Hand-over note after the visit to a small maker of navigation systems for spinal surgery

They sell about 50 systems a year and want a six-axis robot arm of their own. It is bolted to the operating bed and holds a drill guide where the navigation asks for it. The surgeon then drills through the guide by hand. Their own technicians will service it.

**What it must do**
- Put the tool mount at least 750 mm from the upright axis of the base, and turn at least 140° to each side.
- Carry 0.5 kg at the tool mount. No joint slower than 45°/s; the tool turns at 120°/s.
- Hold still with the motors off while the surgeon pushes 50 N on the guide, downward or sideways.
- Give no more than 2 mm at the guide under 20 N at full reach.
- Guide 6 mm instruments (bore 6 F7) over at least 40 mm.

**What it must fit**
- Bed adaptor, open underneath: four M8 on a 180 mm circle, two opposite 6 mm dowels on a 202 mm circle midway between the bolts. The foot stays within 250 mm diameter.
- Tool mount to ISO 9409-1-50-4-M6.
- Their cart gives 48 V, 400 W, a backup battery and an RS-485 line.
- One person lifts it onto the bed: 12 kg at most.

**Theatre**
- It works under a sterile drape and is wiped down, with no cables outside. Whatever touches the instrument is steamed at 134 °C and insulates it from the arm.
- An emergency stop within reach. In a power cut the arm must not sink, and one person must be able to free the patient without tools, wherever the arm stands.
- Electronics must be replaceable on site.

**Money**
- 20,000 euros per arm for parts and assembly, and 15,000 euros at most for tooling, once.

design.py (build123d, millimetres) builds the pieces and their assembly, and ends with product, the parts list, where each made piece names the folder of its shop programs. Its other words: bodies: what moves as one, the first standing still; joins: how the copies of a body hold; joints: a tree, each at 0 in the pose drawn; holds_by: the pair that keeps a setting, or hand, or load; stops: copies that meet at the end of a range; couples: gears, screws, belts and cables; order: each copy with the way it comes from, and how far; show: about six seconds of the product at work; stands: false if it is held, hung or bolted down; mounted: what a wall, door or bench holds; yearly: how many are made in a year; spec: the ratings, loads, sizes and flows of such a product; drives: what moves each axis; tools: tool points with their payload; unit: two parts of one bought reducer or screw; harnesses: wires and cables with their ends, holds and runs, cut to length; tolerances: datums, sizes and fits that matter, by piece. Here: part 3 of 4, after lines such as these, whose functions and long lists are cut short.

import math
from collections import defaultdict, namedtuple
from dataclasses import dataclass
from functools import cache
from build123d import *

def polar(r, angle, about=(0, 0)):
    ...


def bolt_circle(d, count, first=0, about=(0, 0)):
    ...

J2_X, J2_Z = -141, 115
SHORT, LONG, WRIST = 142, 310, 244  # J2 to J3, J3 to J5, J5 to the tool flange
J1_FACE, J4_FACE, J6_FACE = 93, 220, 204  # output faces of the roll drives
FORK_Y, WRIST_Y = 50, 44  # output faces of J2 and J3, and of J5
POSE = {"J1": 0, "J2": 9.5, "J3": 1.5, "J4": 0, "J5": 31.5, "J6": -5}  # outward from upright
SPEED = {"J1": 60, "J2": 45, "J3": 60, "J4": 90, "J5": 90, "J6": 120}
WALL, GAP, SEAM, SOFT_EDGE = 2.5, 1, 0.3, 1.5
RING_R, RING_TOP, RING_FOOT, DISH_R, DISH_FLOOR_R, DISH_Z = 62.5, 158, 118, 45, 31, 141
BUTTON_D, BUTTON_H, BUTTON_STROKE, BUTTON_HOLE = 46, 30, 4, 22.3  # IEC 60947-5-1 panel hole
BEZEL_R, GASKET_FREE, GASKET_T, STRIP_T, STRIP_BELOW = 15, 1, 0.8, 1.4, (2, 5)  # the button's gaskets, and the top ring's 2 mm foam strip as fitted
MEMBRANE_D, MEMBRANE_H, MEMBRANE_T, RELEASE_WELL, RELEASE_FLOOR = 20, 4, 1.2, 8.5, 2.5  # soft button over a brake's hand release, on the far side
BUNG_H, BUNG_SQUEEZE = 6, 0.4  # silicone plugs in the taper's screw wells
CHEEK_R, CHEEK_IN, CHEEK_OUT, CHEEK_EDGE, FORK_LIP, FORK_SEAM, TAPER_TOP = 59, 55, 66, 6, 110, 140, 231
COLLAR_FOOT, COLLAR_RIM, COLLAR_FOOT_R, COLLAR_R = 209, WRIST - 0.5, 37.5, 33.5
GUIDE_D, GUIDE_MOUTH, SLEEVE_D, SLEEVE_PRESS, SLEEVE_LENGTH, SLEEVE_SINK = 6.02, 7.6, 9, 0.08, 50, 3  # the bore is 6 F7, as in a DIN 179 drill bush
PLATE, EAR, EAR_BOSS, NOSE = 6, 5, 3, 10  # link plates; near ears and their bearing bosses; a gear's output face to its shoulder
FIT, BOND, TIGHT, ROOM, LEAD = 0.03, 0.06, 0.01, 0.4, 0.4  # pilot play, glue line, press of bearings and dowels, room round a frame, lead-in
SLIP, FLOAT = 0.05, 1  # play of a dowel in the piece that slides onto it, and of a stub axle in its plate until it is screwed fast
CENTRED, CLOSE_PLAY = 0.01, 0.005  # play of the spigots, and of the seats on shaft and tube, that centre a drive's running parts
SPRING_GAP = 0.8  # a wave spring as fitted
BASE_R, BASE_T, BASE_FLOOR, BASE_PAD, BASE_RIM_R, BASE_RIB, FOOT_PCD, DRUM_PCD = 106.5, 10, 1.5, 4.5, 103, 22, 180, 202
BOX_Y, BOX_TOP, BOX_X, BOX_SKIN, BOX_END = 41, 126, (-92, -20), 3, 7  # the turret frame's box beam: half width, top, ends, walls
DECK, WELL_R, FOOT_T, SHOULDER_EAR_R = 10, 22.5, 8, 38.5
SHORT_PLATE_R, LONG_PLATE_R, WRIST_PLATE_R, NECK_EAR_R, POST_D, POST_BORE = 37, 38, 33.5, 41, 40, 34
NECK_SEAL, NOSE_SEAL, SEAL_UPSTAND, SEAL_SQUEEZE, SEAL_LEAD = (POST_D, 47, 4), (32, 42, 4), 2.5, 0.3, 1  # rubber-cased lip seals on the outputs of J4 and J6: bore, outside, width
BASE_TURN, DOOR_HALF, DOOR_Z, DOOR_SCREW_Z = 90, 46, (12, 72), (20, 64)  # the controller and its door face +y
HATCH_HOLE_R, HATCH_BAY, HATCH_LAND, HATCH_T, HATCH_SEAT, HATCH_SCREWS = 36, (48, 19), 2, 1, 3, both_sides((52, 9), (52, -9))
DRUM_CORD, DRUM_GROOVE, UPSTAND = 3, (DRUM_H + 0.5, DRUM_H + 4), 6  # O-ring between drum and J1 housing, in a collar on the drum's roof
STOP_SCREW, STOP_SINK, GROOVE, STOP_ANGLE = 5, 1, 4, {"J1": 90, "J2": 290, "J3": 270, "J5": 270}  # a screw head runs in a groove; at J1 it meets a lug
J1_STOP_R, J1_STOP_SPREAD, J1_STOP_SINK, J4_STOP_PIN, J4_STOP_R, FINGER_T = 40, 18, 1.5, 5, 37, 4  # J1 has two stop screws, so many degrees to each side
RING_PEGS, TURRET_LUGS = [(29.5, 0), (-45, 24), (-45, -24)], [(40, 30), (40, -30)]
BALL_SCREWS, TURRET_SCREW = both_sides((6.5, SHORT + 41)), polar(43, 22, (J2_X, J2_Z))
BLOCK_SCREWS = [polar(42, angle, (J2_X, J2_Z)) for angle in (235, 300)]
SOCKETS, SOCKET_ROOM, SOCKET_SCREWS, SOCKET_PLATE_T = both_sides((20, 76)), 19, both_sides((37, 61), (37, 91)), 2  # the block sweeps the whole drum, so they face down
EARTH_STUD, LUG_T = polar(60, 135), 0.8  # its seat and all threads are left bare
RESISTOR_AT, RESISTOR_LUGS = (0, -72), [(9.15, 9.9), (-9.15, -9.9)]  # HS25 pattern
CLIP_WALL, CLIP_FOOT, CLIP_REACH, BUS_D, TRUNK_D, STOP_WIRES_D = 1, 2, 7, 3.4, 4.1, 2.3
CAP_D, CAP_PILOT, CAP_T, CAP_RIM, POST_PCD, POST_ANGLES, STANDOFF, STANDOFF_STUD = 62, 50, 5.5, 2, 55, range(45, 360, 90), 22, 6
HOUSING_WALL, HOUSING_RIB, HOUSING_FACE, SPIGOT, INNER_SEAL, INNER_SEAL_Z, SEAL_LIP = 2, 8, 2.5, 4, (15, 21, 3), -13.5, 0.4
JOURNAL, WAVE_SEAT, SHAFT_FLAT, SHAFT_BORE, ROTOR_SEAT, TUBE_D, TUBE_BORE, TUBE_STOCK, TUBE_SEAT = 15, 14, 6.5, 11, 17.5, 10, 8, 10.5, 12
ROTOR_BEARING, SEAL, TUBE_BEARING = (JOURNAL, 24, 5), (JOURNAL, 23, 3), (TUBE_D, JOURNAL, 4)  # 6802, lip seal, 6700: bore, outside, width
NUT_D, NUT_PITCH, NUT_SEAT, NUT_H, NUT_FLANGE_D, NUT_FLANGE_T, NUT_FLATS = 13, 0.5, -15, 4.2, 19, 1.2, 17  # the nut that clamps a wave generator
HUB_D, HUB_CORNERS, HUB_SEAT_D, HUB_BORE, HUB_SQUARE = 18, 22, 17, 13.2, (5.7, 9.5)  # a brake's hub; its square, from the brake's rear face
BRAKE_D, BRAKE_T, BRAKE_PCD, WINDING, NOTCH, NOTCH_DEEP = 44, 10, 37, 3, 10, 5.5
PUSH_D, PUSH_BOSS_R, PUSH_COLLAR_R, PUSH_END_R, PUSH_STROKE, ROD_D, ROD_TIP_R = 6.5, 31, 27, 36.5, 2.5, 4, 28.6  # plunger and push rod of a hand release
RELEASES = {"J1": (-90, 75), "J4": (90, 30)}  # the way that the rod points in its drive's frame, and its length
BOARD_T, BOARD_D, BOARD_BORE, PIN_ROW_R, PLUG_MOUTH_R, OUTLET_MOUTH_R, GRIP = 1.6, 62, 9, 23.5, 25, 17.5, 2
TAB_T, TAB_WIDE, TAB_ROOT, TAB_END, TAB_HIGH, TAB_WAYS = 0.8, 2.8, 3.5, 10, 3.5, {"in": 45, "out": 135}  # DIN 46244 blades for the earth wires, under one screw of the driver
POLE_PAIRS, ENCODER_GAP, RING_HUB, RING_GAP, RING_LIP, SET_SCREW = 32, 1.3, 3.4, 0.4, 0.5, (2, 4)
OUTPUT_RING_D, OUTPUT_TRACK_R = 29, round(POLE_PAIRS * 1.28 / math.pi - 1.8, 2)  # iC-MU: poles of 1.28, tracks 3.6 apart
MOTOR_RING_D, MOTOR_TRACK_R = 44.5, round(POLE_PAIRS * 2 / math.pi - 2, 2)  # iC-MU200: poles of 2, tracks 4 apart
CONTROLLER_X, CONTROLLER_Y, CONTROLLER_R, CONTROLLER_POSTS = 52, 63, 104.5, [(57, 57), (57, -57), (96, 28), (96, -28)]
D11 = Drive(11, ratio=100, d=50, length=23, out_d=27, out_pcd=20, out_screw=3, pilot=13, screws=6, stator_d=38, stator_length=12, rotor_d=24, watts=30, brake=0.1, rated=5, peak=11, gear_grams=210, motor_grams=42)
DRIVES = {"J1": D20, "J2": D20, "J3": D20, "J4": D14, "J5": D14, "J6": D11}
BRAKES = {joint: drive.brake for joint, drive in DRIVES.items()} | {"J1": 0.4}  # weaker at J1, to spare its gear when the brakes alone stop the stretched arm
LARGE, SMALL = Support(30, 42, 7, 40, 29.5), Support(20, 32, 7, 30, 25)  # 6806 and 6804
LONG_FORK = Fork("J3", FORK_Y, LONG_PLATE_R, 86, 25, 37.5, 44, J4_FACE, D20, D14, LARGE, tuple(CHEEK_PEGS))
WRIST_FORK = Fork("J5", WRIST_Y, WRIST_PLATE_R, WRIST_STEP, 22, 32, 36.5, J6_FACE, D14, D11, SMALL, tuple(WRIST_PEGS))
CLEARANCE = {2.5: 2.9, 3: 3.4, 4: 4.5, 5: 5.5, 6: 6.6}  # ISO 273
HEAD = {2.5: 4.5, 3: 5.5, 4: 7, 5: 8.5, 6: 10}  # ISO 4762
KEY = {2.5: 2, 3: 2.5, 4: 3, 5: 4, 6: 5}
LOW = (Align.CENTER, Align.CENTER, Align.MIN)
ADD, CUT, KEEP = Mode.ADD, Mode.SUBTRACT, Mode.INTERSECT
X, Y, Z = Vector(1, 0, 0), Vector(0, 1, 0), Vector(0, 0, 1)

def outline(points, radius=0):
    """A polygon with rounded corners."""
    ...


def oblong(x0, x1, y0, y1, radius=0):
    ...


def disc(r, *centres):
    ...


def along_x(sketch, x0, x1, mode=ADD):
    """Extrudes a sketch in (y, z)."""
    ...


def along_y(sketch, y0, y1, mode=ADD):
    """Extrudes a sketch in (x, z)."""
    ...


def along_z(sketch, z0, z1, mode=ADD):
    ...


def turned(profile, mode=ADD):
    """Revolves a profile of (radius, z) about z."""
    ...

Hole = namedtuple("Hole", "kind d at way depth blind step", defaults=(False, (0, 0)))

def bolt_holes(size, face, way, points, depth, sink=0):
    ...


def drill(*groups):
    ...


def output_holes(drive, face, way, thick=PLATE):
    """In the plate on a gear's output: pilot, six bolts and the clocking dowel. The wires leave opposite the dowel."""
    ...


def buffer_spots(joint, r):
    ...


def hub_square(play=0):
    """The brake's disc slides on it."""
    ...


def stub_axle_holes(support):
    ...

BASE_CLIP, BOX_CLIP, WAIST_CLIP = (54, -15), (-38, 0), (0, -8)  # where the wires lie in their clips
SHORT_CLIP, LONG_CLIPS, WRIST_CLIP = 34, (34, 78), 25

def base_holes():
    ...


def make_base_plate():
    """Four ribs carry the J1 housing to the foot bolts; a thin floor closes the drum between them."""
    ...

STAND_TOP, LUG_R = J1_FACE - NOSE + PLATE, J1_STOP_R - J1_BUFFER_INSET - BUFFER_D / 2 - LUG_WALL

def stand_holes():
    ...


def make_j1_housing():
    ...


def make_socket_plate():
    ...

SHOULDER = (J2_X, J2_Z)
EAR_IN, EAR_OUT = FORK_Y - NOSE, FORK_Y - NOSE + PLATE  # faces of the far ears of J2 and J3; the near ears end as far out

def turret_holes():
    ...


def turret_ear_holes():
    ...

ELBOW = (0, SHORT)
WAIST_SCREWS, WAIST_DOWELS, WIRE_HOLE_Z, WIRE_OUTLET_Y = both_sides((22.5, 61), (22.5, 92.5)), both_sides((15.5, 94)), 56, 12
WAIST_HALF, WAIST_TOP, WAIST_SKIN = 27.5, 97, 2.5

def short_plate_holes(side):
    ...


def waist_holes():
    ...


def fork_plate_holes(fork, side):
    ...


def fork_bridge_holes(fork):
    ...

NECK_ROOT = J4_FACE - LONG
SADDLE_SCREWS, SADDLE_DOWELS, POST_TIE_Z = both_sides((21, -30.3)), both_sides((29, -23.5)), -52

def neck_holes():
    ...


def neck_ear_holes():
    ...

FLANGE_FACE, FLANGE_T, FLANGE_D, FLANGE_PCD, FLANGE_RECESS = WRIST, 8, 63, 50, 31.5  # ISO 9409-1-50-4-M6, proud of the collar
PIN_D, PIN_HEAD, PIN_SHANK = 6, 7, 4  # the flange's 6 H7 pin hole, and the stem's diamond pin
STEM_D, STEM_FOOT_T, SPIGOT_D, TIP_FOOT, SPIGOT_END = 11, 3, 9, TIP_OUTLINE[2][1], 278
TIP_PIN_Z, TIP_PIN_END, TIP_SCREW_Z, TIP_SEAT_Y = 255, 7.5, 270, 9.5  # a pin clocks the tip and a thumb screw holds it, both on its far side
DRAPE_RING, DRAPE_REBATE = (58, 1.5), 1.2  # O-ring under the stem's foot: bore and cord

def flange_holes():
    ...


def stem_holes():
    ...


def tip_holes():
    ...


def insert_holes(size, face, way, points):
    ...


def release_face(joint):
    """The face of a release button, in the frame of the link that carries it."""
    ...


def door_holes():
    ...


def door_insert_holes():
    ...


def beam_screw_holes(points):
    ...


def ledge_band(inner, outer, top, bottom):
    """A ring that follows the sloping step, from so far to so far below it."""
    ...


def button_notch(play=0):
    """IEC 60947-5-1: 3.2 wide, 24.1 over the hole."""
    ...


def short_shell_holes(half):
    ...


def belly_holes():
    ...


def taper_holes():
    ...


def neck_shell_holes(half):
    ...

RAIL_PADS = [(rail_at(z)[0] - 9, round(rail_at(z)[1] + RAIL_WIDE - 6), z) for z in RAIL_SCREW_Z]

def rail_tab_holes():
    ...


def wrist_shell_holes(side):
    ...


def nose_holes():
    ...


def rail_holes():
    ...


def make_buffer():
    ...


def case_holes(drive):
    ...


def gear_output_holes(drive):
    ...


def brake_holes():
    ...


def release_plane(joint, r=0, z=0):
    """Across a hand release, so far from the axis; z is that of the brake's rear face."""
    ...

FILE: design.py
@cache
def make_brake(released=None):
    """Coil, springs, armature and counter plate, and at a joint that is released by hand the guide of its plunger. Zero on its rear face."""
    bore, room, step = HUB_D / 2 + 0.6, HUB_CORNERS / 2 + 0.6, HUB_SQUARE[0] - 0.5
    with BuildPart() as p:
        turned([(bore, 0), (BRAKE_D / 2, 0, LEAD), (BRAKE_D / 2, BRAKE_T), (room, BRAKE_T), (room, 8.6), (16, 8.6), (16, 6.9), (room, 6.9), (room, step), (bore, step)])
        if released:
            extrude(release_plane(released, PUSH_BOSS_R) * oblong(-BRAKE_T / 2, BRAKE_T / 2, -5, 5), amount=BRAKE_D / 2 - 1 - PUSH_BOSS_R)
            extrude(release_plane(released, PUSH_COLLAR_R) * disc((PUSH_D + SLIP) / 2), amount=PUSH_BOSS_R - PUSH_COLLAR_R, mode=CUT)
            extrude(release_plane(released, PUSH_COLLAR_R) * disc((PUSH_D + SLIP) / 2 + 0.7), amount=-2 - PUSH_STROKE, mode=CUT)
        drill(brake_holes())
    return p.part


@cache
def make_plunger():
    """Along z, zero on the brake's axis. Pushed in, it wedges the armature off the disc, and the brake's springs return it; without its wedge"""
    r, foot, floor = PUSH_D / 2, PUSH_COLLAR_R - 2, ROD_TIP_R - 1.5
    with BuildPart() as p:
        turned([(0, foot), (r + 0.7, foot), (r + 0.7, PUSH_COLLAR_R), (r, PUSH_COLLAR_R), (r, PUSH_END_R, 0.3), (ROD_D / 2, PUSH_END_R), (ROD_D / 2, floor), (0, floor)])
    return p.part


@cache
def make_membrane():
    """Zero on its face."""
    r = (MEMBRANE_D - BOND) / 2
    with BuildPart() as p:
        turned([(0, 0), (r, 0, LEAD), (r, -MEMBRANE_H, LEAD), (r - 1.5, -MEMBRANE_H), (r - 1.5, -MEMBRANE_T), (0, -MEMBRANE_T)])
    return p.part


@cache
def make_bung():
    """Zero on its face; drawn free, into the wall of its well."""
    r = (HEAD[3] + 1 + BUNG_SQUEEZE) / 2
    with BuildPart() as p:
        turned([(0, 0), (r, 0), (r, -BUNG_H, 0.6), (0, -BUNG_H)])
    return p.part


@cache
def make_brake_disc():
    with BuildPart() as p:
        along_z(disc(15.5) - (hub_square(SLIP) & disc(HUB_CORNERS / 2 + 0.3)), 7, 8.5)
    return p.part


RING_FACE = CAP_T + BRAKE_T - CAP_RIM - STANDOFF + ENCODER_GAP  # of both encoder rings, from the brake's rear face
MOTOR_SET_Z, OUTPUT_SET_Z, MOTOR_HUB_R = -(RING_HUB + RING_GAP) / 2, (RING_FACE + RING_LIP - RING_HUB - RING_GAP) / 2, HUB_SEAT_D / 2 + SET_SCREW[1]


@cache
def make_motor_ring():
    """Zero on the brake's rear face. It seats on the shoulder of the brake's hub. A key reaches the output ring's screw through its rim."""
    bore, r, inner = HUB_SEAT_D / 2, MOTOR_RING_D / 2, OUTPUT_RING_D / 2 + 0.5
    with BuildPart() as p:
        turned([(bore, -RING_GAP), (MOTOR_HUB_R, -RING_GAP), (MOTOR_HUB_R, 1 - RING_HUB), (r, 1 - RING_HUB), (r, RING_FACE), (inner, RING_FACE), (inner, -RING_HUB), (bore, -RING_HUB)])
        along_x(disc(SET_SCREW[0] / 2, (0, MOTOR_SET_Z)), 0, MOTOR_HUB_R, CUT)
        along_x(disc(SET_SCREW[0] / 2 + 0.1, (0, MOTOR_SET_Z), (0, OUTPUT_SET_Z)), MOTOR_HUB_R, r, CUT)
    return p.part


@cache
def make_output_ring():
    """Zero as for the motor ring. Its lip seats on the cable tube's end, and its hub backs the spring that takes the play out of the tube's bearing."""
    bore, hub, r, back = TUBE_D / 2, HUB_BORE / 2 - ROOM, OUTPUT_RING_D / 2, -RING_HUB - RING_GAP
    with BuildPart() as p:
        turned([(bore, -SPRING_GAP), (hub, -SPRING_GAP), (hub, back), (r, back), (r, RING_FACE), (TUBE_BORE / 2, RING_FACE), (TUBE_BORE / 2, RING_FACE + RING_LIP), (bore, RING_FACE + RING_LIP)])
        along_x(disc(SET_SCREW[0] / 2, (0, OUTPUT_SET_Z)), 0, r, CUT)
    return p.part


@cache
def make_set_screw(d, length):
    with BuildPart() as p:
        turned([(0, 0), (d / 2, 0), (d / 2, -length, 0.12 * d), (0, -length)])
        along_z(hexagon(0.45 * d), -0.6 * d, 0, CUT)
    return p.part

@cache
def make_earth_tab():
    with BuildPart() as p:
        Cylinder(HEAD[2.5] / 2 + 0.4, TAB_T, align=LOW)
        blade = outline([(0, 0), (TAB_ROOT, 0), (TAB_ROOT, TAB_HIGH - TAB_T), (TAB_END, TAB_HIGH - TAB_T), (TAB_END, TAB_HIGH), (TAB_ROOT - TAB_T, TAB_HIGH), (TAB_ROOT - TAB_T, TAB_T), (0, TAB_T)])
        for way in TAB_WAYS.values():
            extrude(Plane.XZ.rotated((0, 0, way)) * blade, amount=TAB_WIDE / 2, both=True)
        along_z(disc(CLEARANCE[2.5] / 2), 0, TAB_T, CUT)
    return p.part


@cache
def make_grommet(d):
    """Zero under the driver board. It grips the wires on the axis, clear of the turning tube; without the slit by which it goes round them"""
    neck, top = BOARD_BORE / 2, BOARD_T + 0.8
    with BuildPart() as p:
        turned([(d / 2, -0.7), (neck + 0.3, -0.7), (neck + 0.3, 0), (neck, 0), (neck, BOARD_T), (neck + 1.2, BOARD_T), (neck + 1.2, top), (d / 2, top, top + 0.7 - GRIP)])
    return p.part


@cache
def make_o_ring(bore, cord):
    with BuildPart() as p:
        Torus((bore + cord) / 2, cord / 2)
    return p.part


def make_ring_strip():
    with BuildPart() as p:
        add(ledge_band(RING_R + SEAM - STRIP_T, RING_R + SEAM, *STRIP_BELOW))
    return p.part


def make_diamond_pin():
    """Zero on its shoulder. Its head is relieved toward the pilot, so that it only clocks the stem."""
    head, shank = (PIN_D - CENTRED) / 2, (PIN_SHANK + TIGHT) / 2
    with BuildPart() as p:
        turned([(0, -PIN_HEAD), (head, -PIN_HEAD, 0.5), (head, 0), (0, 0)])
        along_z(outline([(head, 0), (0, head + 0.6), (-head, 0), (0, -head - 0.6)]), -PIN_HEAD, 0, KEEP)
        turned([(0, 0), (shank, 0), (shank, STEM_FOOT_T, 0.3), (0, STEM_FOOT_T)])
    return p.part


def make_thumb_screw():
    """DIN 653 M4 x 12; without its knurl"""
    with BuildPart() as p:
        turned([(0, -12), (2, -12, 0.5), (2, 0), (8, 0, 0.3), (8, 3.5, 0.5), (0, 3.5)])
    return p.part


def hexagon(across):
    with BuildSketch() as s:
        RegularPolygon(across / 2, 6, major_radius=False)
    return s.sketch


@cache
def make_screw(standard, d, length):
    r = d / 2
    head = {"ISO4762": [(r, 0), (HEAD[d] / 2, 0), (HEAD[d] / 2, d, d / 10), (0, d)], "ISO10642": [(r, -0.62 * d), (1.12 * d, 0), (0, 0)],
            "ISO7380": [(r, 0), (0.875 * d, 0), (0.875 * d, 0.1 * d), (0.7 * d, 0.38 * d), (0.42 * d, 0.55 * d), (0, 0.55 * d)]}[standard]
    with BuildPart() as p:
        turned([(0, -length), (r, -length, 0.12 * d), *head])
        along_z(hexagon(KEY[d] * (1 if standard == "ISO4762" else 0.8)), head[-1][1] - 0.45 * d, head[-1][1], CUT)
    return p.part


@cache
def make_dowel(d, length):
    """ISO 2338 and ISO 8734, m6."""
    with BuildPart() as p:
        turned([(0, 0), ((d + TIGHT) / 2, 0, 0.3), ((d + TIGHT) / 2, length, 0.3), (0, length)])
    return p.part


@cache
def make_insert(d, length):
    with BuildPart() as p:
        along_z(disc(d / 2 + 0.5) - disc(d / 2), -length, 0)
    return p.part


@cache
def make_standoff():
    with BuildPart() as p:
        along_z(hexagon(4.5), 0, STANDOFF)
        along_z(disc(1.25), -STANDOFF_STUD, 0)
        along_z(disc(1.25), STANDOFF - 7, STANDOFF, CUT)
    return p.part


@cache
def make_clip(d):
    """A P-clip on z = 0: the wires run along y over the origin, and the screw stands on +x."""
    r = d / 2 + CLIP_WALL
    with BuildPart() as p:
        along_y(disc(r, (0, r)) + oblong(0, CLIP_REACH + 3.5, 0, CLIP_FOOT) - disc(d / 2, (0, r)), -3, 3)
        along_z(disc(1.6, (CLIP_REACH, 0)), 0, CLIP_FOOT, CUT)
    return p.part


@cache
def make_socket():
    """M12 panel socket, zero on the panel's outer face; without its contacts"""
    with BuildPart() as p:
        turned([(0, -3), (4.5, -3), (4.5, -9.5), (6, -9.5), (6, -2), (8, -2), (8, 9), (0, 9)])
        along_z(hexagon(18), -2.5, 0)
    return p.part


@cache
def make_panel_nut(d, across, height):
    with BuildPart() as p:
        along_z(hexagon(across) - disc(d / 2), 0, height)
    return p.part


def make_resistor():
    with BuildPart() as p:
        Box(27, 14, 14, align=LOW)
        along_x(disc(1, (0, 7)), -20, 20)
        for x, y in RESISTOR_LUGS:
            along_z(oblong(x - 4, x + 4, y - 4, y + 4) - disc(1.6, (x, y)), 0, 2)
    return p.part


BUTTON_DEPTH, LEGEND_T = 31, 1
BEZEL_Z = DISH_Z + LEGEND_T + GASKET_T


def make_stop_body():
    """Bezel, keyed M22 barrel and contact blocks, zero on the face that it bears on; the blocks are drawn as one cylinder"""
    with BuildPart() as p:
        turned([(0, -BUTTON_DEPTH), (10.5, -BUTTON_DEPTH), (10.5, -14), (11, -14), (11, 0), (BEZEL_R, 0), (BEZEL_R, 12), (6.1, 12), (6.1, 10), (8.1, 10), (8.1, 8 - BUTTON_STROKE), (0, 8 - BUTTON_STROKE)])
        along_z(button_notch(0.2), -4, 0)
    return p.part


@cache
def make_button_washer(r, thick):
    """The yellow disc, or a gasket over or under it."""
    with BuildPart() as p:
        along_z(disc(r) - disc(BUTTON_HOLE / 2) - button_notch(), 0, thick)
    return p.part


def make_stop_head():
    r, top = BUTTON_D / 2, BUTTON_H - LEGEND_T - GASKET_T
    with BuildPart() as p:
        turned([(0, 8), (8, 8), (8, 10), (6, 10), (6, top - 6), (r - 3.5, top - 6), (r - 3.5, BUTTON_STROKE + 0.5), (r - 1.2, BUTTON_STROKE + 0.5), (r, top), (5, top + 1.5), (4.5, top + 1), (0, top + 1)])
        fillet(p.edges().filter_by(GeomType.CIRCLE).sort_by(SortBy.RADIUS)[-1], 2.5)
    return p.part


# ================================================================ the links as they stand
BASE = Location((0, 0, 0), (0, 0, BASE_TURN))
TURRET = Location((0, 0, 0), (0, 0, POSE["J1"]))
SHORT_LINK = TURRET * Location((J2_X, 0, J2_Z), (0, -POSE["J2"], 0))
LONG_LINK = SHORT_LINK * Location((0, 0, SHORT), (0, -POSE["J3"], 0))
NECK = LONG_LINK * Location((0, 0, LONG), (0, 0, POSE["J4"]))
WRIST_LINK = NECK * Location((0, 0, 0), (0, -POSE["J5"], 0))
TOOL = WRIST_LINK * Location((0, 0, 0), (0, 0, POSE["J6"]))
LINKS = {"base": BASE, "turret": TURRET, "short link": SHORT_LINK, "long link": LONG_LINK, "neck": NECK, "wrist": WRIST_LINK, "tool": TOOL}
CHAIN = {joint: pair for joint, pair in zip(DRIVES, zip(LINKS, list(LINKS)[1:]))}  # each joint: the link that holds it, and the one that it moves


def facing(at, z_dir, x_dir=None):
    return Plane(at, x_dir=x_dir, z_dir=z_dir).location


# Each drive's frame, with its inlet plug on +x, and its output's frame, with the dowel on +x.
CASES = {"J1": BASE * Pos(0, 0, J1_FACE), "J2": TURRET * facing((J2_X, FORK_Y, J2_Z), Y, X), "J3": SHORT_LINK * facing((0, FORK_Y, SHORT), Y, -Z),
         "J4": LONG_LINK * Pos(0, 0, J4_FACE), "J5": NECK * facing((0, WRIST_Y, 0), Y, -Z), "J6": WRIST_LINK * Pos(0, 0, J6_FACE)}
OUTPUTS = {"J1": TURRET * Pos(0, 0, J1_FACE), "J2": SHORT_LINK * facing((0, FORK_Y, 0), Y, -Z), "J3": LONG_LINK * facing((0, FORK_Y, 0), Y, -Z),
           "J4": NECK * Pos(0, 0, NECK_ROOT), "J5": WRIST_LINK * facing((0, WRIST_Y, 0), Y, -Z), "J6": TOOL * Pos(0, 0, J6_FACE)}


def point(frame, *at):
    return [round(v, 3) for v in (frame * Pos(*at)).position]


def heading(frame, way):
    return [round(v, 6) for v in (frame * Pos(way)).position - frame.position]


# ================================================================ order of assembly
# Screws and nuts go in with medium thread locker, but for the sterile ones of stem and tip. Glue on a shaft or in a bore is retaining compound, which lets go when heated.
# Service: the controller slides out through the drum's door. At a driver, the plugs and earth lugs are undone, the split grommet is drawn out, and the small plugs are passed
# through its hole. Then the J1 driver comes out through the hatch under the base, and the others sideways once their shells are off; at J2, J3 and J5 the grommet is reached
# through the stub axle, and the screws through the near plate and ear, with the joint at 0 or 90 degrees. Behind a driver, two set screws free the encoder rings and the brake.
# To change a drive, the arm is parted at that joint. The gear then draws off with its tube, and one nut frees the wave generator and the rotor.
places, bodies, joins, order, fasteners = defaultdict(list), {link: [] for link in LINKS}, [], [], {}


class Bench:
    """Puts copies onto one body, step by step, in one frame."""

    def __init__(self, body, steps=None, frame=None):
        self.body, self.frame, self.steps = body, LINKS[body] if frame is None else frame, [] if steps is None else steps

    def copy(self, piece, spot=Location(), body=None):
        places[piece].append(self.frame * spot)
        name = f"{piece}-{len(places[piece])}"
        bodies.setdefault(body or self.body, []).append(name)
        return name

    def step(self, names, way, travel):
        how = {"path": [heading(self.frame, move) for move in way]} if isinstance(way, list) else {"from": heading(self.frame, way), "travel": travel}
        self.steps.append({"put": names, **how})

    def put(self, piece, way, travel, *spots, join=None):
        names = [self.copy(piece, spot) for spot in spots or [Location()]]
        self.step(names, way, travel)
        joins.extend([name, *join] for name in names if join)
        return names[0]

    def group(self, name, bench, way, travel=0):
        self.steps.append({"group": name, "steps": bench.steps})
        self.step([f"@{name}"], way, travel)

    def screws(self, d, length, through, standard="ISO4762", clear=3):
        standard = "ISO10642" if through[0].kind == "sunk" else standard
        piece = {"ISO4762": "Cap screw", "ISO10642": "Countersunk screw", "ISO7380": "Button screw with thread lock"}[standard] + f" M{d}x{length}"
        fasteners[piece] = {"bought": f"{standard} M{d}x{length}"}
        for way in dict.fromkeys(tuple(h.way) for h in through):
            self.put(piece, -Vector(way), length + through[0].step[1] + clear, *[facing(h.at + h.way * h.step[1], -h.way) for h in through if tuple(h.way) == way])
        return f"{piece}-{len(places[piece])}"

    def dowels(self, length, into, piece, proud):
        d, way = round(into[0].d), into[0].way
        fasteners[f"Dowel {d}x{length}"] = {"bought": f"ISO2338 {d}x{length}"}
        return self.put(f"Dowel {d}x{length}", -way, length + 2, *[facing(h.at - way * proud, way) for h in into], join=(piece, "press"))

    def inserts(self, d, into, piece):
        fasteners[f"Insert M{d}"] = {"bought": f"INSERT M{d}x{2 * d}"}
        for h in into:
            self.put(f"Insert M{d}", -h.way, 2 * d + 3, facing(h.at, -h.way), join=(piece, "press"))  # knurled, and melted in with a hot tip

    def buffers(self, joint, support, y, plate):
        """At both ends of the stop groove in a near plate."""
        self.put("Stop buffer", Y, 8, *[facing((x, -y - GROOVE, z), Y) for x, z in buffer_spots(joint, support.stop_r)], join=(plate, "glue"))

    def clip(self, d, at, up, screw_side):
        """A P-clip, closed round the wires by its screw; gives the hold for the harness."""
        at = Vector(at)
        name = self.put(f"Wire clip {d}", up, 8, facing(at, up, screw_side))
        self.screws(3, 6, [Hole("drill", 3, at + screw_side * CLIP_REACH + up * CLIP_FOOT, -up, 0)])
        return {"by": name, "after": name, "at": point(self.frame, at + up * (d / 2 + CLIP_WALL)), "along": heading(self.frame, up.cross(screw_side))}


units, holds = {}, {}


def brake_pieces(joint):
    """The pieces of that joint's brake, each with its place and its body."""
    kind = f"{BRAKES[joint]} Nm" + " with release" * (joint in RELEASES)
    plunger = [(f"Brake plunger {BRAKES[joint]} Nm", release_plane(joint).location, f"{joint} release")] if joint in RELEASES else []
    return [(f"Brake {kind}", Location(), CHAIN[joint][0]), (f"Brake disc {kind}", Location(), f"{joint} rotor"), *plunger]


def hand_release(joint):
    """Once the shell is on: the push rod is screwed into the plunger to a depth gauge, and the button is bonded in over it."""
    link, length = CHAIN[joint][0], RELEASES[joint][1]
    face = LINKS[link] * release_face(joint).location
    Bench(f"{joint} release", order, face).screws(ROD_D, length, [Hole("drill", ROD_D, Z * -(MEMBRANE_T + 0.2 + ROD_D), -Z, 0)], clear=RELEASE_WELL)
    Bench(link, order, face).put("Release button", Z, 8, join=({"J1": "Drum shell-1", "J4": "Taper shell-1"}[joint], "glue"))


def build_drive(joint):
    """One drive, put together on the bench."""
    drive, (fixed, moving) = DRIVES[joint], CHAIN[joint]
    size, unit = drive.size, units.setdefault(joint, {})
    case, rotor = Bench(fixed, frame=CASES[joint]), Bench(f"{joint} rotor", frame=CASES[joint])
    output, spun = Bench(moving, case.steps, OUTPUTS[joint]), Bench(rotor.body, case.steps, CASES[joint])

    housing = case.put(f"Motor housing {size}", Z, 50)
    case.put("Lip seal", Z, 10, Pos(0, 0, 1 - drive.length), join=(housing, "press"))
    unit["stator"] = case.put(f"Stator {size}", -Z, 40, join=(housing, "glue"))
    shaft = rotor.put(f"Rotor shaft {size}", Z, 70)
    unit["rotor"] = rotor.put(f"Rotor {size}", -Z, 50, join=(shaft, "glue"))
    for z, way in ((-drive.length, Z), (drive.rear + 1.5, -Z)):
        spot = Pos(0, 0, z - ROTOR_BEARING[2])
        rings = [rotor.copy("Rotor bearing inner ring", spot), case.copy("Rotor bearing outer ring", spot)]
        rotor.step(rings, way, 30)
        joins.append([rings[0], shaft, "press"])
    case.group(f"{joint} rotor set", rotor, -Z, 60)
    case.put("Rotor wave spring", -Z, 25, Pos(0, 0, drive.rear + 1.5 - ROTOR_BEARING[2] - SPRING_GAP))
    case.put("End cap", -Z, 30, Pos(0, 0, drive.rear))
    posts = bolt_circle(POST_PCD, 4, 45)
    case.put("Standoff", -Z, 15, *[facing((x, y, drive.rear - CAP_RIM), -Z, X) for x, y in posts])

    rear, hub = Pos(0, 0, drive.brake_rear), Bench(rotor.body, frame=case.frame)
    seat = hub.put("Brake hub", -Z, 20, rear, join=(shaft, "press"))
    rings = [hub.copy("Tube bearing outer ring", rear), hub.copy("Tube bearing inner ring", rear, moving)]
    hub.step(rings, Z, 12)
    joins.append([rings[0], seat, "press"])
    case.group(f"{joint} hub", hub, -Z, 20)
    spun.put("Set screw M2x4", X, 8, rear * facing((SHAFT_FLAT + SET_SCREW[1], 0, sum(HUB_SQUARE) / 2), X))
    brake = [case.copy(piece, rear * spot, body) for piece, spot, body in brake_pieces(joint)]
    case.step(brake, -Z, 25)
    unit["brake"], unit["plunger"] = brake[0], brake[-1]
    Bench(fixed, case.steps, case.frame * rear).screws(2.5, 12, brake_holes())
    spun.put("Motor encoder ring", -Z, 15, rear)
    spun.put("Set screw M2x4", X, 20, rear * facing((MOTOR_HUB_R, 0, MOTOR_SET_Z), X))

    unit["wave"] = spun.put(f"Wave generator {size}", Z, 20)
    spun.put("Wave generator nut", Z, 8, Pos(0, 0, NUT_SEAT))
    tube = output.put(f"Cable tube {size}", Z, 80)
    case.put(f"O-ring {size}", Z, 30, Pos(0, 0, 0.4 - drive.length))
    gear = [case.copy(f"Gear case {size}"), output.copy(f"Inner seal {size}", Pos(0, 0, INNER_SEAL_Z)), output.copy(f"Flexspline and output {size}")]
    case.step(gear, Z, 30)
    unit["output"] = gear[2]
    joins.append([tube, unit["output"], "glue"])
    case.screws(3, 16, case_holes(drive)["housing"])
    through = FINGER_T * (joint == "J4")  # there it also passes the stop plate
    output.dowels(10 + through, gear_output_holes(drive)["dowel"], unit["output"], 2.5 + through)
    on_tube, board = Bench(moving, case.steps, case.frame * rear), facing((0, 0, drive.board), -Z, X)
    on_tube.put("Tube wave spring", -Z, 15, Pos(0, 0, -SPRING_GAP))
    on_tube.put("Output encoder ring", -Z, 15)
    on_tube.put("Set screw M2x4", X, 20, facing((TUBE_D / 2 + SET_SCREW[1], 0, OUTPUT_SET_Z), X))
    unit["board"] = case.put("Driver board", -Z, 20, board)
    unit["earth"] = case.put("Earth tab", -Z, 10, facing((*posts[-1], drive.board - BOARD_T), -Z, -X))
    case.screws(2.5, 6, bolt_holes(2.5, drive.board - BOARD_T, Z, posts[:-1], BOARD_T) + bolt_holes(2.5, drive.board - BOARD_T - TAB_T, Z, posts[-1:], BOARD_T))
    if joint != "J6":
        grommet = case.put(f"Grommet {TRUNK_D if joint == 'J1' else BUS_D}", -Z, 12, board)
        holds[joint] = {"by": grommet, "after": grommet, "at": point(case.frame, 0, 0, drive.board), "along": heading(case.frame, Z)}
    return case


def support_bearing(ear, fixed, moving, support, y, about):
    """Pressed into its ear from outside."""
    spot, name = facing((about[0], GAP - y, about[1]), Y), f"Support bearing {support.bore}"
    rings = [fixed.copy(f"{name} outer ring", spot), fixed.copy(f"{name} inner ring", spot, moving)]
    fixed.step(rings, -Y, 15)
    joins.append([rings[0], ear, "press"])


def stub_axle(bench, support, y):
    face = Bench(bench.body, bench.steps, bench.frame * facing((0, -y - PLATE, 0), -Y, X))
    face.put(f"Axle wave spring {support.bore}", Z, 20, Pos(0, 0, -PLATE - GAP))
    face.put(f"Stub axle {support.bore}", Z, 30)
    face.screws(3, 8, stub_axle_holes(support)["screws"])


def with_inserts(bench, piece, d, into):
    aside = Bench(bench.body)
    aside.inserts(d, into, aside.put(piece, Z, 50))
    return aside


def build_base():
    base, plate = Bench("base", order), base_holes()
    base.put("Base plate", Z, 20)
    panel = Bench("base", frame=BASE * Pos(0, 0, BASE_T))
    panel.put("Socket plate", Z, 20)
    for piece, (x, y) in zip(("Power socket", "Data socket"), SOCKETS):
        panel.put(piece, -Z, 15, Pos(x, y))
    panel.put("Socket nut", Z, 12, *[Pos(x, y, SOCKET_PLATE_T) for x, y in SOCKETS])
    base.group("sockets", panel, Z, 20)
    base.screws(3, 8, bolt_holes(3, BASE_T + SOCKET_PLATE_T, -Z, SOCKET_SCREWS, 0))
    base.put("Braking resistor", Z, 20, Pos(*RESISTOR_AT, BASE_PAD))
    base.screws(3, 6, [h._replace(at=h.at + Z * 2) for h in plate["resistor"]])
    base.screws(4, 8, [h._replace(at=h.at + Z * LUG_T) for h in plate["earth"]])
    base.put("Standoff", Z, 15, *[Pos(x, y, BASE_T) for x, y in CONTROLLER_POSTS])
    stand = Bench("base")
    housing = stand.put("J1 housing", Z, 20)
    stand.put("Stop buffer", Z, 8, *[Pos(x, y, STAND_TOP) for x, y in buffer_spots("J1", J1_STOP_R)], join=(housing, "glue"))
    stand.group("J1 drive", build_drive("J1"), -Z, 100)
    stand.screws(3, 12, stand_holes()["mount"])
    base.group("J1", stand, Z, 40)
    base.screws(4, 12, plate["stand"])
    holds["base"] = base.clip(STOP_WIRES_D, (*BASE_CLIP, BASE_T), Z, -Y)
    base.put("Controller board", Z, 70, Pos(0, 0, BASE_T + STANDOFF))
    base.screws(2.5, 6, bolt_holes(2.5, BASE_T + STANDOFF + BOARD_T, -Z, CONTROLLER_POSTS, 0))
    drum = with_inserts(base, "Drum shell", 4, [h._replace(at=h.at + Z * BASE_T) for h in plate["drum"]])
    drum.inserts(3, door_insert_holes(), "Drum shell-1")
    drum.put("Drum O-ring", Z, 12, Pos(0, 0, sum(DRUM_GROOVE) / 2))
    base.group("drum", drum, Z, 100)
    base.screws(4, 12, plate["drum"])
    hand_release("J1")


def build_turret():
    turret, aside, frame, ear = Bench("turret", order), Bench("turret"), turret_holes(), turret_ear_holes()
    aside.dowels(10, frame["dowels"], aside.put("Turret frame", Z, 20), 5)
    aside.group("J2 drive", build_drive("J2"), -Y, 110)
    aside.screws(3, 12, frame["mount"])
    support_bearing(aside.put("Turret ear", -Y, 20), aside, "short link", LARGE, FORK_Y, SHOULDER)
    aside.screws(4, 12, ear["screws"])
    aside.screws(STOP_SCREW, 6, ear["stop"] + frame["stop"])
    turret.group("turret frame", aside, Z, 40)
    turret.screws(5, 16, frame["output"])
    holds["box"] = turret.clip(TRUNK_D, (*BOX_CLIP, BOX_TOP), Z, -Y)
    turret.put("Shoulder block", -Z, 60)
    turret.screws(3, 8, beam_screw_holes(BLOCK_SCREWS))
    turret.put("Turret shell", Z, 90)
    turret.screws(3, 8, beam_screw_holes([TURRET_SCREW]))
    turret.screws(3, 8, bolt_holes(3, J1_FACE + FOOT_T + 3, -Z, TURRET_LUGS, 0))


def build_short_link():
    link, far, near = Bench("short link", order), short_plate_holes(1), short_plate_holes(-1)
    aside = Bench("short link")
    bridge = aside.put("Waist bridge", Z, 20)
    for end in ("far dowels", "near dowels"):
        aside.dowels(10, waist_holes()[end], bridge, 5)
    aside.put("Waist bush", Z, 10, Pos(0, WIRE_OUTLET_Y, WAIST_TOP - WAIST_SKIN - 0.75), join=(bridge, "glue"))
    aside.put("Wire bush", Y, 20, facing((0, EAR_IN, WIRE_HOLE_Z), Y), join=(aside.put("Short drive plate", Y, 20), "glue"))
    aside.screws(4, 12, far["screws"])
    link.group("short link frame", aside, [Y * 3, Z * 90])
    link.screws(5, 14, far["output"])
    holds["short"] = link.clip(BUS_D, (0, FORK_Y + PLATE, SHORT_CLIP), Y, -X)
    holds["waist"] = link.clip(BUS_D, (*WAIST_CLIP, WAIST_TOP), Z, X)
    link.group("J3 drive", build_drive("J3"), -Y, 110)
    link.screws(3, 12, far["mount"])
    plate = Bench("short link")
    support_bearing(plate.put("Short support plate", -Y, 20), plate, "long link", LARGE, FORK_Y, ELBOW)
    plate.buffers("J2", LARGE, FORK_Y, "Short support plate-1")
    link.group("short link's near side", plate, -Y, 30)
    link.screws(4, 12, near["screws"])
    stub_axle(link, LARGE, FORK_Y)
    for half, piece, way in ((1, "Inner short link shell", [X * 38, Z * 150]), (-1, "Outer short link shell", -X)):
        link.put(piece, way, 90)
        for through in short_shell_holes(half).values():
            link.screws(3, 8, through)


def fork_frame(fork, link, name, joint):
    """A bridge with its roll drive and the driven plate."""
    aside, bridge = Bench(link), fork_bridge_holes(fork)
    aside.put(f"{name} bridge", Z, 20)
    aside.group(f"{joint} drive", build_drive(joint), [Z * -18, X * 100])
    aside.screws(3, 12, bridge["mount"])
    if fork is LONG_FORK:
        aside.put("Stop pin", Z, 18, *[Pos(h.at + h.way * h.depth) for h in bridge["stop"]], join=(f"{name} bridge-1", "press"))
        aside.put("Fork shell", -Z, 70)
        aside.screws(3, 8, belly_holes())
    aside.dowels(10, bridge["far dowels"], f"{name} bridge-1", 5)
    aside.put(f"{name} drive plate", Y, 25)
    aside.screws(4, 14, fork_plate_holes(fork, 1)["screws"])
    return aside


def close_fork(fork, link, name):
    screw, plate = fork.turned_by.out_screw, Bench(link.body)
    link.screws(screw, screw + 9, fork_plate_holes(fork, 1)["output"])
    link.dowels(10, fork_bridge_holes(fork)["near dowels"], f"{name} bridge-1", 5)
    plate.buffers(fork.joint, fork.support, fork.y, plate.put(f"{name} support plate", -Y, 20))
    link.group(f"{link.body}'s near side", plate, -Y, 25)
    link.screws(4, 14, fork_plate_holes(fork, -1)["screws"])
    stub_axle(link, fork.support, fork.y)


def build_long_link():
    link, aside = Bench("long link", order), fork_frame(LONG_FORK, "long link", "Long", "J4")
    link.group("long fork", aside, [Y * 3, Z * 130])
    Bench("short link", order).screws(STOP_SCREW, 6, short_plate_holes(-1)["stop"])
    close_fork(LONG_FORK, link, "Long")
    holds["elbow"], holds["cheek"] = (link.clip(BUS_D, (0, FORK_Y + PLATE, z), Y, -X) for z in LONG_CLIPS)
    Bench("neck", order).put("Stop plate", Z, 12)
    link.put("Taper shell", Z, 100)
    link.screws(3, 8, taper_holes())
    link.put("Screw well plug", Z, 10, *[Pos(h.at) for h in taper_holes()], join=("Taper shell-1", "press"))
    link.put("Neck seal", Z, 8, Pos(0, 0, TAPER_TOP + SEAL_UPSTAND - NECK_SEAL[2]), join=("Taper shell-1", "press"))
    hand_release("J4")


def build_neck():
    neck, aside, frame, ear = Bench("neck", order), Bench("neck"), neck_holes(), neck_ear_holes()
    aside.dowels(10, frame["dowels"], aside.put("Neck frame", Z, 20), 5)
    neck.group("neck frame", aside, Z, 40)
    neck.screws(3, 16, frame["output"])
    neck.group("J5 drive", build_drive("J5"), -Y, 100)
    neck.screws(3, 12, frame["mount"])
    plate = Bench("neck")
    support_bearing(plate.put("Neck ear", -Y, 20), plate, "wrist", SMALL, WRIST_Y, (0, 0))
    plate.screws(STOP_SCREW, 6, ear["stop"])
    neck.group("neck's near side", plate, -Y, 20)
    neck.screws(3, 12, ear["screws"])
    for half, piece in ((1, "Inner neck shell"), (-1, "Outer neck shell")):
        neck.put(piece, half * X, 55)
        neck.screws(3, 8, neck_shell_holes(half))


def build_wrist():
    wrist, aside = Bench("wrist", order), fork_frame(WRIST_FORK, "wrist", "Wrist", "J6")
    wrist.group("wrist fork", aside, Y, 100)
    close_fork(WRIST_FORK, wrist, "Wrist")
    holds["wrist"] = wrist.clip(BUS_D, (0, WRIST_Y + PLATE, WRIST_CLIP), Y, -X)
    pads = [h for x, y, z in RAIL_PADS for h in insert_holes(3, x, -X, [(y, z)])]
    wrist.group("nose", with_inserts(wrist, "Wrist nose", 3, pads[:1]), Z, 100)
    wrist.screws(3, 8, nose_holes())
    wrist.put("Nose seal", Z, 8, Pos(0, 0, COLLAR_FOOT - GAP + SEAL_UPSTAND - NOSE_SEAL[2]), join=("Wrist nose-1", "press"))
    wrist.put("Far wrist shell", Y, 65)
    wrist.group("near wrist shell", with_inserts(wrist, "Near wrist shell", 3, pads[1:]), -Y, 65)
    wrist.screws(3, 8, wrist_shell_holes(1) + wrist_shell_holes(-1))
    wrist.group("rail", with_inserts(wrist, "Rail", 3, rail_tab_holes()["insert"]), X, 50)
    wrist.screws(3, 8, rail_holes())
    wrist.screws(3, 8, rail_tab_holes()["screw"])
    for side, piece in ((1, "Far wrist cover"), (-1, "Near wrist cover")):
        wrist.put(piece, side * Y, 20, join=("Wrist drive plate-1" if side > 0 else "Wrist support plate-1", "snap"))


def build_tool():
    tool, aside, stem, tip = Bench("tool", order), Bench("tool"), Bench("tool"), Bench("tool")
    aside.put("Tool flange", Z, 20)
    aside.put("Collar", -Z, 45)
    aside.screws(3, 8, flange_holes()["collar"])
    tool.group("flange", aside, Z, 20)
    tool.screws(3, 12, output_holes(D11, J6_FACE, Z)["output"])
    stem.put("Diamond pin", -Z, 8, Pos(FLANGE_PCD / 2, 0, FLANGE_FACE), join=(stem.put("Tool stem", Z, 20), "press"))
    stem.put("Tip pin", Y, 12, facing((0, TIP_PIN_END, TIP_PIN_Z), -Y), join=("Tool stem-1", "press"))
    stem.put("Drape O-ring", -Z, 10, Pos(0, 0, FLANGE_FACE + DRAPE_REBATE / 2))
    tool.group("stem", stem, Z, 20)
    tool.put("Stainless button screw M6x10", Z, 13, *[Pos(h.at) for h in stem_holes()["screws"]])
    seat = tip_holes()["sleeve"][0]
    tip.put("Guide sleeve", -seat.way, 60, facing(seat.at + seat.way * SLEEVE_SINK, seat.way), join=(tip.put("Guide tip", Z, 20), "press"))
    tool.group("guide", tip, Z, 30)
    tool.put("Thumb screw", Y, 16, facing((0, TIP_SEAT_Y, TIP_SCREW_Z), Y))


def close_covers():
    ring, base, face = Bench("turret"), Bench("base", order), Pos(0, 0, BEZEL_Z)
    ring.put("Top ring", Z, 20)
    ring.put("Foam strip", Z, 45, join=("Top ring-1", "glue"))
    ring.put("Button gasket", Z, 25, Pos(0, 0, DISH_Z - GASKET_T))
    ring.put("Yellow disc", Z, 25, Pos(0, 0, DISH_Z))
    ring.put("Button gasket", Z, 25, Pos(0, 0, DISH_Z + LEGEND_T))
    ring.step([ring.copy("Stop button body", face), ring.copy("Stop button head", face, "stop button")], Z, 55)
    ring.put("Stop button nut", -Z, 35, Pos(0, 0, DISH_Z - 3.5 - 5))
    Bench("turret", order).group("top ring", ring, Z, 50)
    joins.append(["Top ring-1", "Turret frame-1", "snap"])
    for link, name, piece in (("short link", "Short", "Shield"), ("long link", "Long", "Cheek cover")):
        Bench(link, order).put(piece, Y, 25, join=(f"{name} drive plate-1", "snap"))
        Bench(link, order).put(piece, -Y, 25, Rot(0, 0, 180), join=(f"{name} support plate-1", "snap"))
    base.put("Drum door", X, 40)
    base.screws(3, 8, door_holes())
    base.put("Base hatch", -Z, 10, Pos(0, 0, HATCH_SEAT - HATCH_T))
    base.screws(3, 6, bolt_holes(3, HATCH_SEAT - HATCH_T, Z, HATCH_SCREWS, HATCH_T), "ISO7380")


for stage in (build_base, build_turret, build_short_link, build_long_link, build_neck, build_wrist, build_tool, close_covers):
    stage()


# ================================================================ wiring
# V_IN      48 V from an outside 400 W medical supply, by the power socket. The motors' rated torques at full speed, all at once, draw 4.2 A with the brakes.
# V_BACKUP  48 V from the same cart's battery, by the same socket.
# V_LOGIC   from either, behind a 1 A fuse: controller, drivers and encoders (0.2 A). It stays on in a stop.
# +48V      the motor rail, behind a slow 5 A fuse, the force-guided relays K1 and K2, and a MOSFET that ramps it up and cuts it, so that the relays switch no load.
#           AWG20 wires and 6 A contacts chain it from driver to driver.
# V_DUMP    from the motor rail, behind a fast 1 A fuse: the braking resistor, by which the chopper holds the rail under 52 V (2.4 A in pulses, 0.4 A in the mean).
# V_BRAKE   from the motor rail, behind a 1 A fuse and the stop button's third contact: six brakes of 0.09 A.
# V_STOP    behind a 0.5 A fuse: the coils of K1 and K2 (0.015 A each). The stop button breaks the feed of one and the return of the other.
# PE        from the socket to the earth stud, and on with the bus to each drive's housing. GND is bonded to it, so a chafed wire blows its fuse.
# A stop closes the brakes at once; the motors hold for 0.12 to 0.36 s more, then the rail is cut, and the relays drop at 0.5 s (category 1).
# To free the patient with no power at all, the brakes of J1 and J4 each have a push rod under a button: the arm swings away level, or the wrist turns aside.
# J1 bears no weight, and J4 the wrist's alone (10 N at the guide at most). The joints that hold the arm up have no release, and nothing opens more than one brake.
# Each joint: motor on its driver's plug J3 (2.2 A lasting and 4.5 A peak at J1 to J3, less elsewhere), brake on plug J4, both encoders read by chips under that driver.
# Each link of the bus ends in a Nano-Fit 2, a PicoBlade 4 and a blade receptacle, which pass the 8 mm tubes one after the other, as the stop button's plugs do.
# In the tubes the fine-stranded PTFE wires lie loose and slack, so that each twists by itself: 1,820 degrees a metre at most (J1, along the axis alone), where the thickest bears 2,550.
POWER_NETS, SIGNAL_NETS = ["+48V", "GND"], ["V_LOGIC", "V_BRAKE", "CANH", "CANL"]
BUS_NETS, BUS_ENDS = ["PE", *POWER_NETS, *SIGNAL_NETS], ["power", "signals", "earth"]
INLET_NETS, DATA_NETS = ["V_IN", "GND", "GND", "V_BACKUP"], ["RS485_A", "RS485_B", "HOST_0V", "RESET"]
STOP_NETS, FEED_NETS = ["V_STOP", "STOP_1", "GND", "STOP_2"], ["V_FEED", "V_BRAKE"]
MOTOR_PLUG_Y, BRAKE_PLUG_Y, POWER_IN_Y, SIGNAL_IN, SIGNAL_OUT = -4.5, 6.5, -6.2, (24, 3.6), (-9.7, 22)

FREE = {"motor 50": 45, "motor 38": 55, "brake": 29, "power": (22, 85, 90), "host": 115, "resistor": (42, 38, 70), "stop": (19, 18, 45, 75, 39, 70, 125), "out": (14, 24, 15),
        "J1": (50, 27, 26, 29), "J2": (150, 75, 27, 23, 23), "J3": (125, 115, 34, 33, 35), "J4": (125, 48, 120, 21, 26, 25), "J5": (120, 25, 24, 25, 26), "J6": (105, 95, 39, 21, 26, 26)}  # free lengths between holds
harnesses = []


def in_base(*points):
    return [point(BASE, *p) for p in points]


def plug(joint, ref):
    return {"board": units[joint]["board"], "ref": ref}


def bus_ends(joint, way, **when):
    """The three ends by which the bus comes in to a driver, or goes out."""
    case, (power, signals), turn = CASES[joint], {"in": ("J1", "J5"), "out": ("J2", "J6")}[way], TAB_WAYS[way]
    blade = point(case, *polar(TAB_ROOT + 1, turn, polar(POST_PCD / 2, POST_ANGLES[-1])), DRIVES[joint].board - BOARD_T - TAB_HIGH + TAB_T / 2)
    return {f"power {way}": plug(joint, power) | when, f"signals {way}": plug(joint, signals) | when,
            f"earth {way}": {"on": units[joint]["earth"], "by": f"spade {TAB_WIDE}", "at": blade, "out": heading(case, Vector(polar(1, turn))), "row": heading(case, Vector(polar(1, turn + 90))), **when}}


def bus(to):
    """The wires to that joint's driver, with the currents of all that lie beyond."""
    beyond = [joint for joint in DRIVES if joint >= to]
    motors = round(sum(DRIVES[joint].rated * math.radians(SPEED[joint]) for joint in beyond) / 0.6 / 48, 1)  # gear, motor and bridge pass 60 %
    kinds = [("AWG22", "green-yellow", 0), ("AWG20", "red", motors), ("AWG20", "black", motors + 0.12 * len(beyond)), ("AWG26", "brown", 0.03 * len(beyond)),
             ("AWG26", "orange", 0.09 * len(beyond)), ("AWG26", "white", 0.05), ("AWG26", "blue", 0.05)]
    pins = [(end, pin + 1) for end, nets in (("earth", BUS_NETS[:1]), ("power", POWER_NETS), ("signals", SIGNAL_NETS)) for pin in range(len(nets))]
    return [[net, f"out.{k}" if to == "J1" else f"{end} out.{pin}", f"{end} in.{pin}", f"{size} flex PTFE {colour}", round(amps, 2)]
            for k, (net, (end, pin), (size, colour, amps)) in enumerate(zip(BUS_NETS, pins, kinds), 1)]


def leads(nets, kind, colours, amps, unit="unit", board="board"):
    return [[net, f"{unit}.{pin}", f"{board}.{pin}", f"{kind} {colour}", amps] for pin, (net, colour) in enumerate(zip(nets, colours.split()), 1)]


def twisted(*via):
    """Where nothing moves, the data wires are a twisted pair, and the others are laid up round it."""
    return {"via": list(via), "cover": "twisted"}


def to_grommet(joint):
    """From a driver's outlets to the grommet that takes the joint's twist off them."""
    over = [(0, -2.5), (-3, -2), (2, -2)]
    return [[f"{end} out", free, point(CASES[joint], *at, DRIVES[joint].board - 4.5), "grommet"] for end, free, at in zip(BUS_ENDS, FREE["out"], over)]


def to_inlets(joint):
    """From the breakout to a driver's inlets."""
    return [["fan", free, f"{end} in"] for end, free in zip(BUS_ENDS, FREE[joint][-3:])]


def fan(joint, at, along):
    return {"at": point(CASES[joint], at[0], at[1], DRIVES[joint].board + at[2]), "along": heading(CASES[joint], Vector(along).normalized())}


def over_plate(joint):
    return [point(CASES[joint], 0, 0, -4), point(OUTPUTS[joint], -3.5, 0, 6), point(OUTPUTS[joint], -13, 0, 9)]


for joint, drive in DRIVES.items():
    case, top = CASES[joint], drive.board - BOARD_T
    lead = {"by": "lead", "out": heading(case, -X), "row": heading(case, Y), "pitch": 1.5}
    harnesses += [{"name": f"{joint} motor", "after": units[joint]["stator"], "wires": leads("UVW", "AWG22 PTFE", "blue brown grey", round(drive.watts / 45, 1)),
                   "ends": {"unit": {"on": units[joint]["stator"], "at": point(case, 1.5 - drive.stator_d / 2, 2, drive.stator_rear + 1.5), **lead}, "board": {**plug(joint, "J3"), "after": units[joint]["board"]}},
                   "runs": [["unit", FREE[f"motor {drive.stator_d}"], point(case, -33, 2.5, drive.rear + 1), point(case, -36.5, -MOTOR_PLUG_Y, top + 3), "board"]]},
                  {"name": f"{joint} brake", "after": units[joint]["board"], "wires": leads(["V_BRAKE", "BRAKE"], "AWG26 PTFE", "red orange", 0.09),
                   "ends": {"unit": {"on": units[joint]["brake"], "at": point(case, 1.1 - BRAKE_D / 2, -BRAKE_PLUG_Y, drive.brake_rear + 4), **lead}, "board": plug(joint, "J4")},
                   "runs": [["unit", FREE["brake"], point(case, -35.5, -BRAKE_PLUG_Y, drive.board + 3), "board"]]}]

CONTROLLER = {ref: {"board": "Controller board-1", "ref": ref, "after": "Controller board-1"} for ref in ("J1", "J2", "J3", "J4", "J5", "J6")}
SOCKET_ENDS = [{"on": f"{name} socket-1", "by": "lead", "at": point(BASE, x, y, BASE_T + 9), "out": [0, 0, 1], "row": heading(BASE, X), "pitch": 2.6} for name, (x, y) in zip(("Power", "Data"), SOCKETS)]
RESISTOR_ENDS = {name: {"on": "Braking resistor-1", "by": "solder", "at": point(BASE, RESISTOR_AT[0] + x, RESISTOR_AT[1], BASE_PAD + 8), "out": heading(BASE, way.normalized())}
                 for name, x, way in (("a", 19, X + Z), ("b", -19, Z))}
holds["post"] = {"tie": "Neck frame-1", "at": point(NECK, 2 - POST_BORE / 2, 0, POST_TIE_Z), "along": heading(NECK, Z)}
holds["leg"] = {"tie": "Wrist bridge-1", "at": point(WRIST_LINK, WRIST_FORK.half - 4, WRIST_FORK.leg_in - 2, 101), "along": heading(WRIST_LINK, Z)}
BUTTON_ENDS = {name: {"on": "Stop button body-1", "by": by, "at": [0, side * 10.5, BEZEL_Z - BUTTON_DEPTH + 8.5], "out": [0, side, 0], "row": [0, 0, 1]}
               for name, by, side in (("stop", "PicoBlade 4", 1), ("brake contact", "JST PH 2", -1))}

harnesses += [
    {"name": "Power inlet", "after": "@sockets", "holds": {"y": {"at": point(BASE, *SOCKETS[0], 40), "along": [0, 0, 1]}},
     "ends": {"unit": SOCKET_ENDS[0], "board": CONTROLLER["J1"], "earth": {"on": "Base plate-1", "by": "ring M4", "at": point(BASE, *EARTH_STUD, BASE_T), "out": heading(BASE, Vector(polar(1, 35))), "row": [0, 0, 1]}},
     "runs": [["unit", FREE["power"][0], "y"], ["y", FREE["power"][1], *in_base((28, 70, 60), (52, 60, 64)), "board"], ["y", FREE["power"][2], *in_base((10, 66, 52), (-8, 56, 28)), "earth"]],
     "wires": leads(INLET_NETS, "AWG18 silicone", "brown white blue black", 4.4) + [["PE", "unit.5", "earth.1", "AWG18 silicone green-yellow"]]},
    {"name": "Host line", "after": "Controller board-1", "ends": {"unit": SOCKET_ENDS[1], "board": CONTROLLER["J2"]},
     "runs": [twisted("unit", FREE["host"], *in_base((-5, 60, 42), (40, 48, 53)), "board")], "wires": leads(DATA_NETS, "AWG26", "white blue black brown", 0.05)},
    {"name": "Resistor leads", "after": "Controller board-1", "ends": {**RESISTOR_ENDS, "board": CONTROLLER["J5"]}, "holds": {"y": {"at": point(BASE, 34, -62, 46), "along": heading(BASE, Vector(0.7, 0.4, 0.6))}},
     "runs": [["board", FREE["resistor"][0], "y"], ["y", FREE["resistor"][1], point(BASE, 31, -69, 24), "a"], ["y", FREE["resistor"][2], point(BASE, 0, -70, 36), "b"]],
     "wires": [["V_DUMP", "board.1", "a.1", "AWG22 silicone red", 0.5], ["CHOP", "board.2", "b.1", "AWG22 silicone white", 0.5]]},
    {"name": "Bus to J1", "after": "Controller board-1", "ends": {"out": CONTROLLER["J4"], **bus_ends("J1", "in", after="@J1 drive")}, "holds": {"fan": fan("J1", (44, 2, 14), Z)},
     "runs": [twisted("out", FREE["J1"][0], *in_base((50, 0, 58), (44, 1, 38)), "fan"), *to_inlets("J1")], "wires": bus("J1")},
    {"name": "Bus to J2, and stop button", "after": units["J1"]["board"],
     "ends": {**bus_ends("J1", "out"), **bus_ends("J2", "in", after="@turret frame"), **BUTTON_ENDS, "board": CONTROLLER["J3"], "brake feed": CONTROLLER["J6"]},
     "holds": {"grommet": holds["J1"], "box": holds["box"], "base": holds["base"], "fan": fan("J2", (43, -6, 12), (0, -1, 1.5)),
               "y": {"at": [-30, 12, BOX_TOP + 4], "along": [1, 0, 0]}, "riser": {"at": point(BASE, 47, -25, 37), "along": [0, 0, 1]}},
     "runs": [*to_grommet("J1"), ["grommet", FREE["J2"][0], [0, 0, J1_FACE - 4], [-5, 0, 104], [-16, 0, 112], [-21, 0, 129], "box"], twisted("box", FREE["J2"][1], [-88, -4, 131], "fan"), *to_inlets("J2"),
              ["board", FREE["stop"][0], "riser"], ["brake feed", FREE["stop"][1], "riser"], ["riser", FREE["stop"][2], *in_base((50, -27, 22), (54, -24, 14)), "base"],
              ["base", FREE["stop"][3], *in_base((48, -4, 13), (36, -3, 5), (14, -2, 5)), "grommet"], ["box", FREE["stop"][4], [-50, 6, 130], "y"],
              ["y", FREE["stop"][5], [-8, 20, 128], "stop"], ["y", FREE["stop"][6], [-10, 24, 130], [12, 22, 130], [23, 0, 130], [12, -20, 129], "brake contact"]],
     "wires": bus("J2") + leads(STOP_NETS, "AWG28 flex PTFE", "red violet black grey", 0.03, "stop") + leads(FEED_NETS, "AWG28 flex PTFE", "pink orange", 0.54, "brake contact", "brake feed")},
    {"name": "Bus to J3", "after": units["J2"]["board"], "ends": bus_ends("J2", "out") | bus_ends("J3", "in", after="@J3 drive"), "wires": bus("J3"),
     "holds": {"grommet": holds["J2"], "short": holds["short"], "fan": holds["waist"]},
     "runs": [*to_grommet("J2"), ["grommet", FREE["J3"][0], *over_plate("J2"), "short"],
              twisted("short", FREE["J3"][1], *[point(SHORT_LINK, 0, y, z) for y, z in ((58, 52), (48, WIRE_HOLE_Z), (24, 64), (WIRE_OUTLET_Y, WAIST_TOP - 1))], "fan"), *to_inlets("J3")]},
    {"name": "Bus to J4", "after": units["J3"]["board"], "ends": bus_ends("J3", "out") | bus_ends("J4", "in", after="@long fork"), "wires": bus("J4"),
     "holds": {"grommet": holds["J3"], "elbow": holds["elbow"], "cheek": holds["cheek"], "fan": fan("J4", (45, 4, -19), (1, -0.5, 2))},
     "runs": [*to_grommet("J3"), ["grommet", FREE["J4"][0], *over_plate("J3"), "elbow"],
              twisted("elbow", FREE["J4"][1], "cheek", FREE["J4"][2], *[point(LONG_LINK, *p) for p in ((8, 58.5, 95), (6, 56, 110), (6, 40, 123), (32, 12, 120))], "fan"), *to_inlets("J4")]},
    {"name": "Bus to J5", "after": units["J4"]["board"], "ends": bus_ends("J4", "out") | bus_ends("J5", "in", after="@J5 drive"), "wires": bus("J5"),
     "holds": {"grommet": holds["J4"], "post": holds["post"], "fan": fan("J5", (40, 1, 14), (0, 0.4, 1))},
     "runs": [*to_grommet("J4"), ["grommet", FREE["J5"][0], over_plate("J4")[0], "post"], twisted("post", FREE["J5"][1], "fan"), *to_inlets("J5")]},
    {"name": "Bus to J6", "after": units["J5"]["board"], "ends": bus_ends("J5", "out") | bus_ends("J6", "in", after="@wrist fork"), "wires": bus("J6"),
     "holds": {"grommet": holds["J5"], "wrist": holds["wrist"], "leg": holds["leg"], "fan": fan("J6", (38, 6, -22), (1, -1, 2))},
     "runs": [*to_grommet("J5"), ["grommet", FREE["J6"][0], *over_plate("J5"), "wrist"],
              twisted("wrist", FREE["J6"][1], *[point(WRIST_LINK, *p) for p in ((0, 48.5, 46), (0, 48.5, 76), (5, 34, 90))], "leg", FREE["J6"][2], "fan"), *to_inlets("J6")]}]

if __name__ == "__main__":
    assembly = Compound(children=[
        *[place * make_base_plate() for place in places["Base plate"]],  # Base plate
        *[place * make_socket_plate() for place in places["Socket plate"]],  # Socket plate
        *[place * make_socket() for place in places["Power socket"]],  # Power socket
        *[place * make_socket() for place in places["Data socket"]],  # Data socket
        *[place * make_panel_nut(16, 19, 3) for place in places["Socket nut"]],  # Socket nut
        *[place * make_screw("ISO4762", 3, 8) for place in places["Cap screw M3x8"]],  # Cap screw M3x8
        *[place * make_resistor() for place in places["Braking resistor"]],  # Braking resistor
        *[place * make_screw("ISO4762", 3, 6) for place in places["Cap screw M3x6"]],  # Cap screw M3x6
        *[place * make_screw("ISO4762", 4, 8) for place in places["Cap screw M4x8"]],  # Cap screw M4x8
        *[place * make_standoff() for place in places["Standoff"]],  # Standoff
        *[place * make_j1_housing() for place in places["J1 housing"]],  # J1 housing
        *[place * make_buffer() for place in places["Stop buffer"]],  # Stop buffer
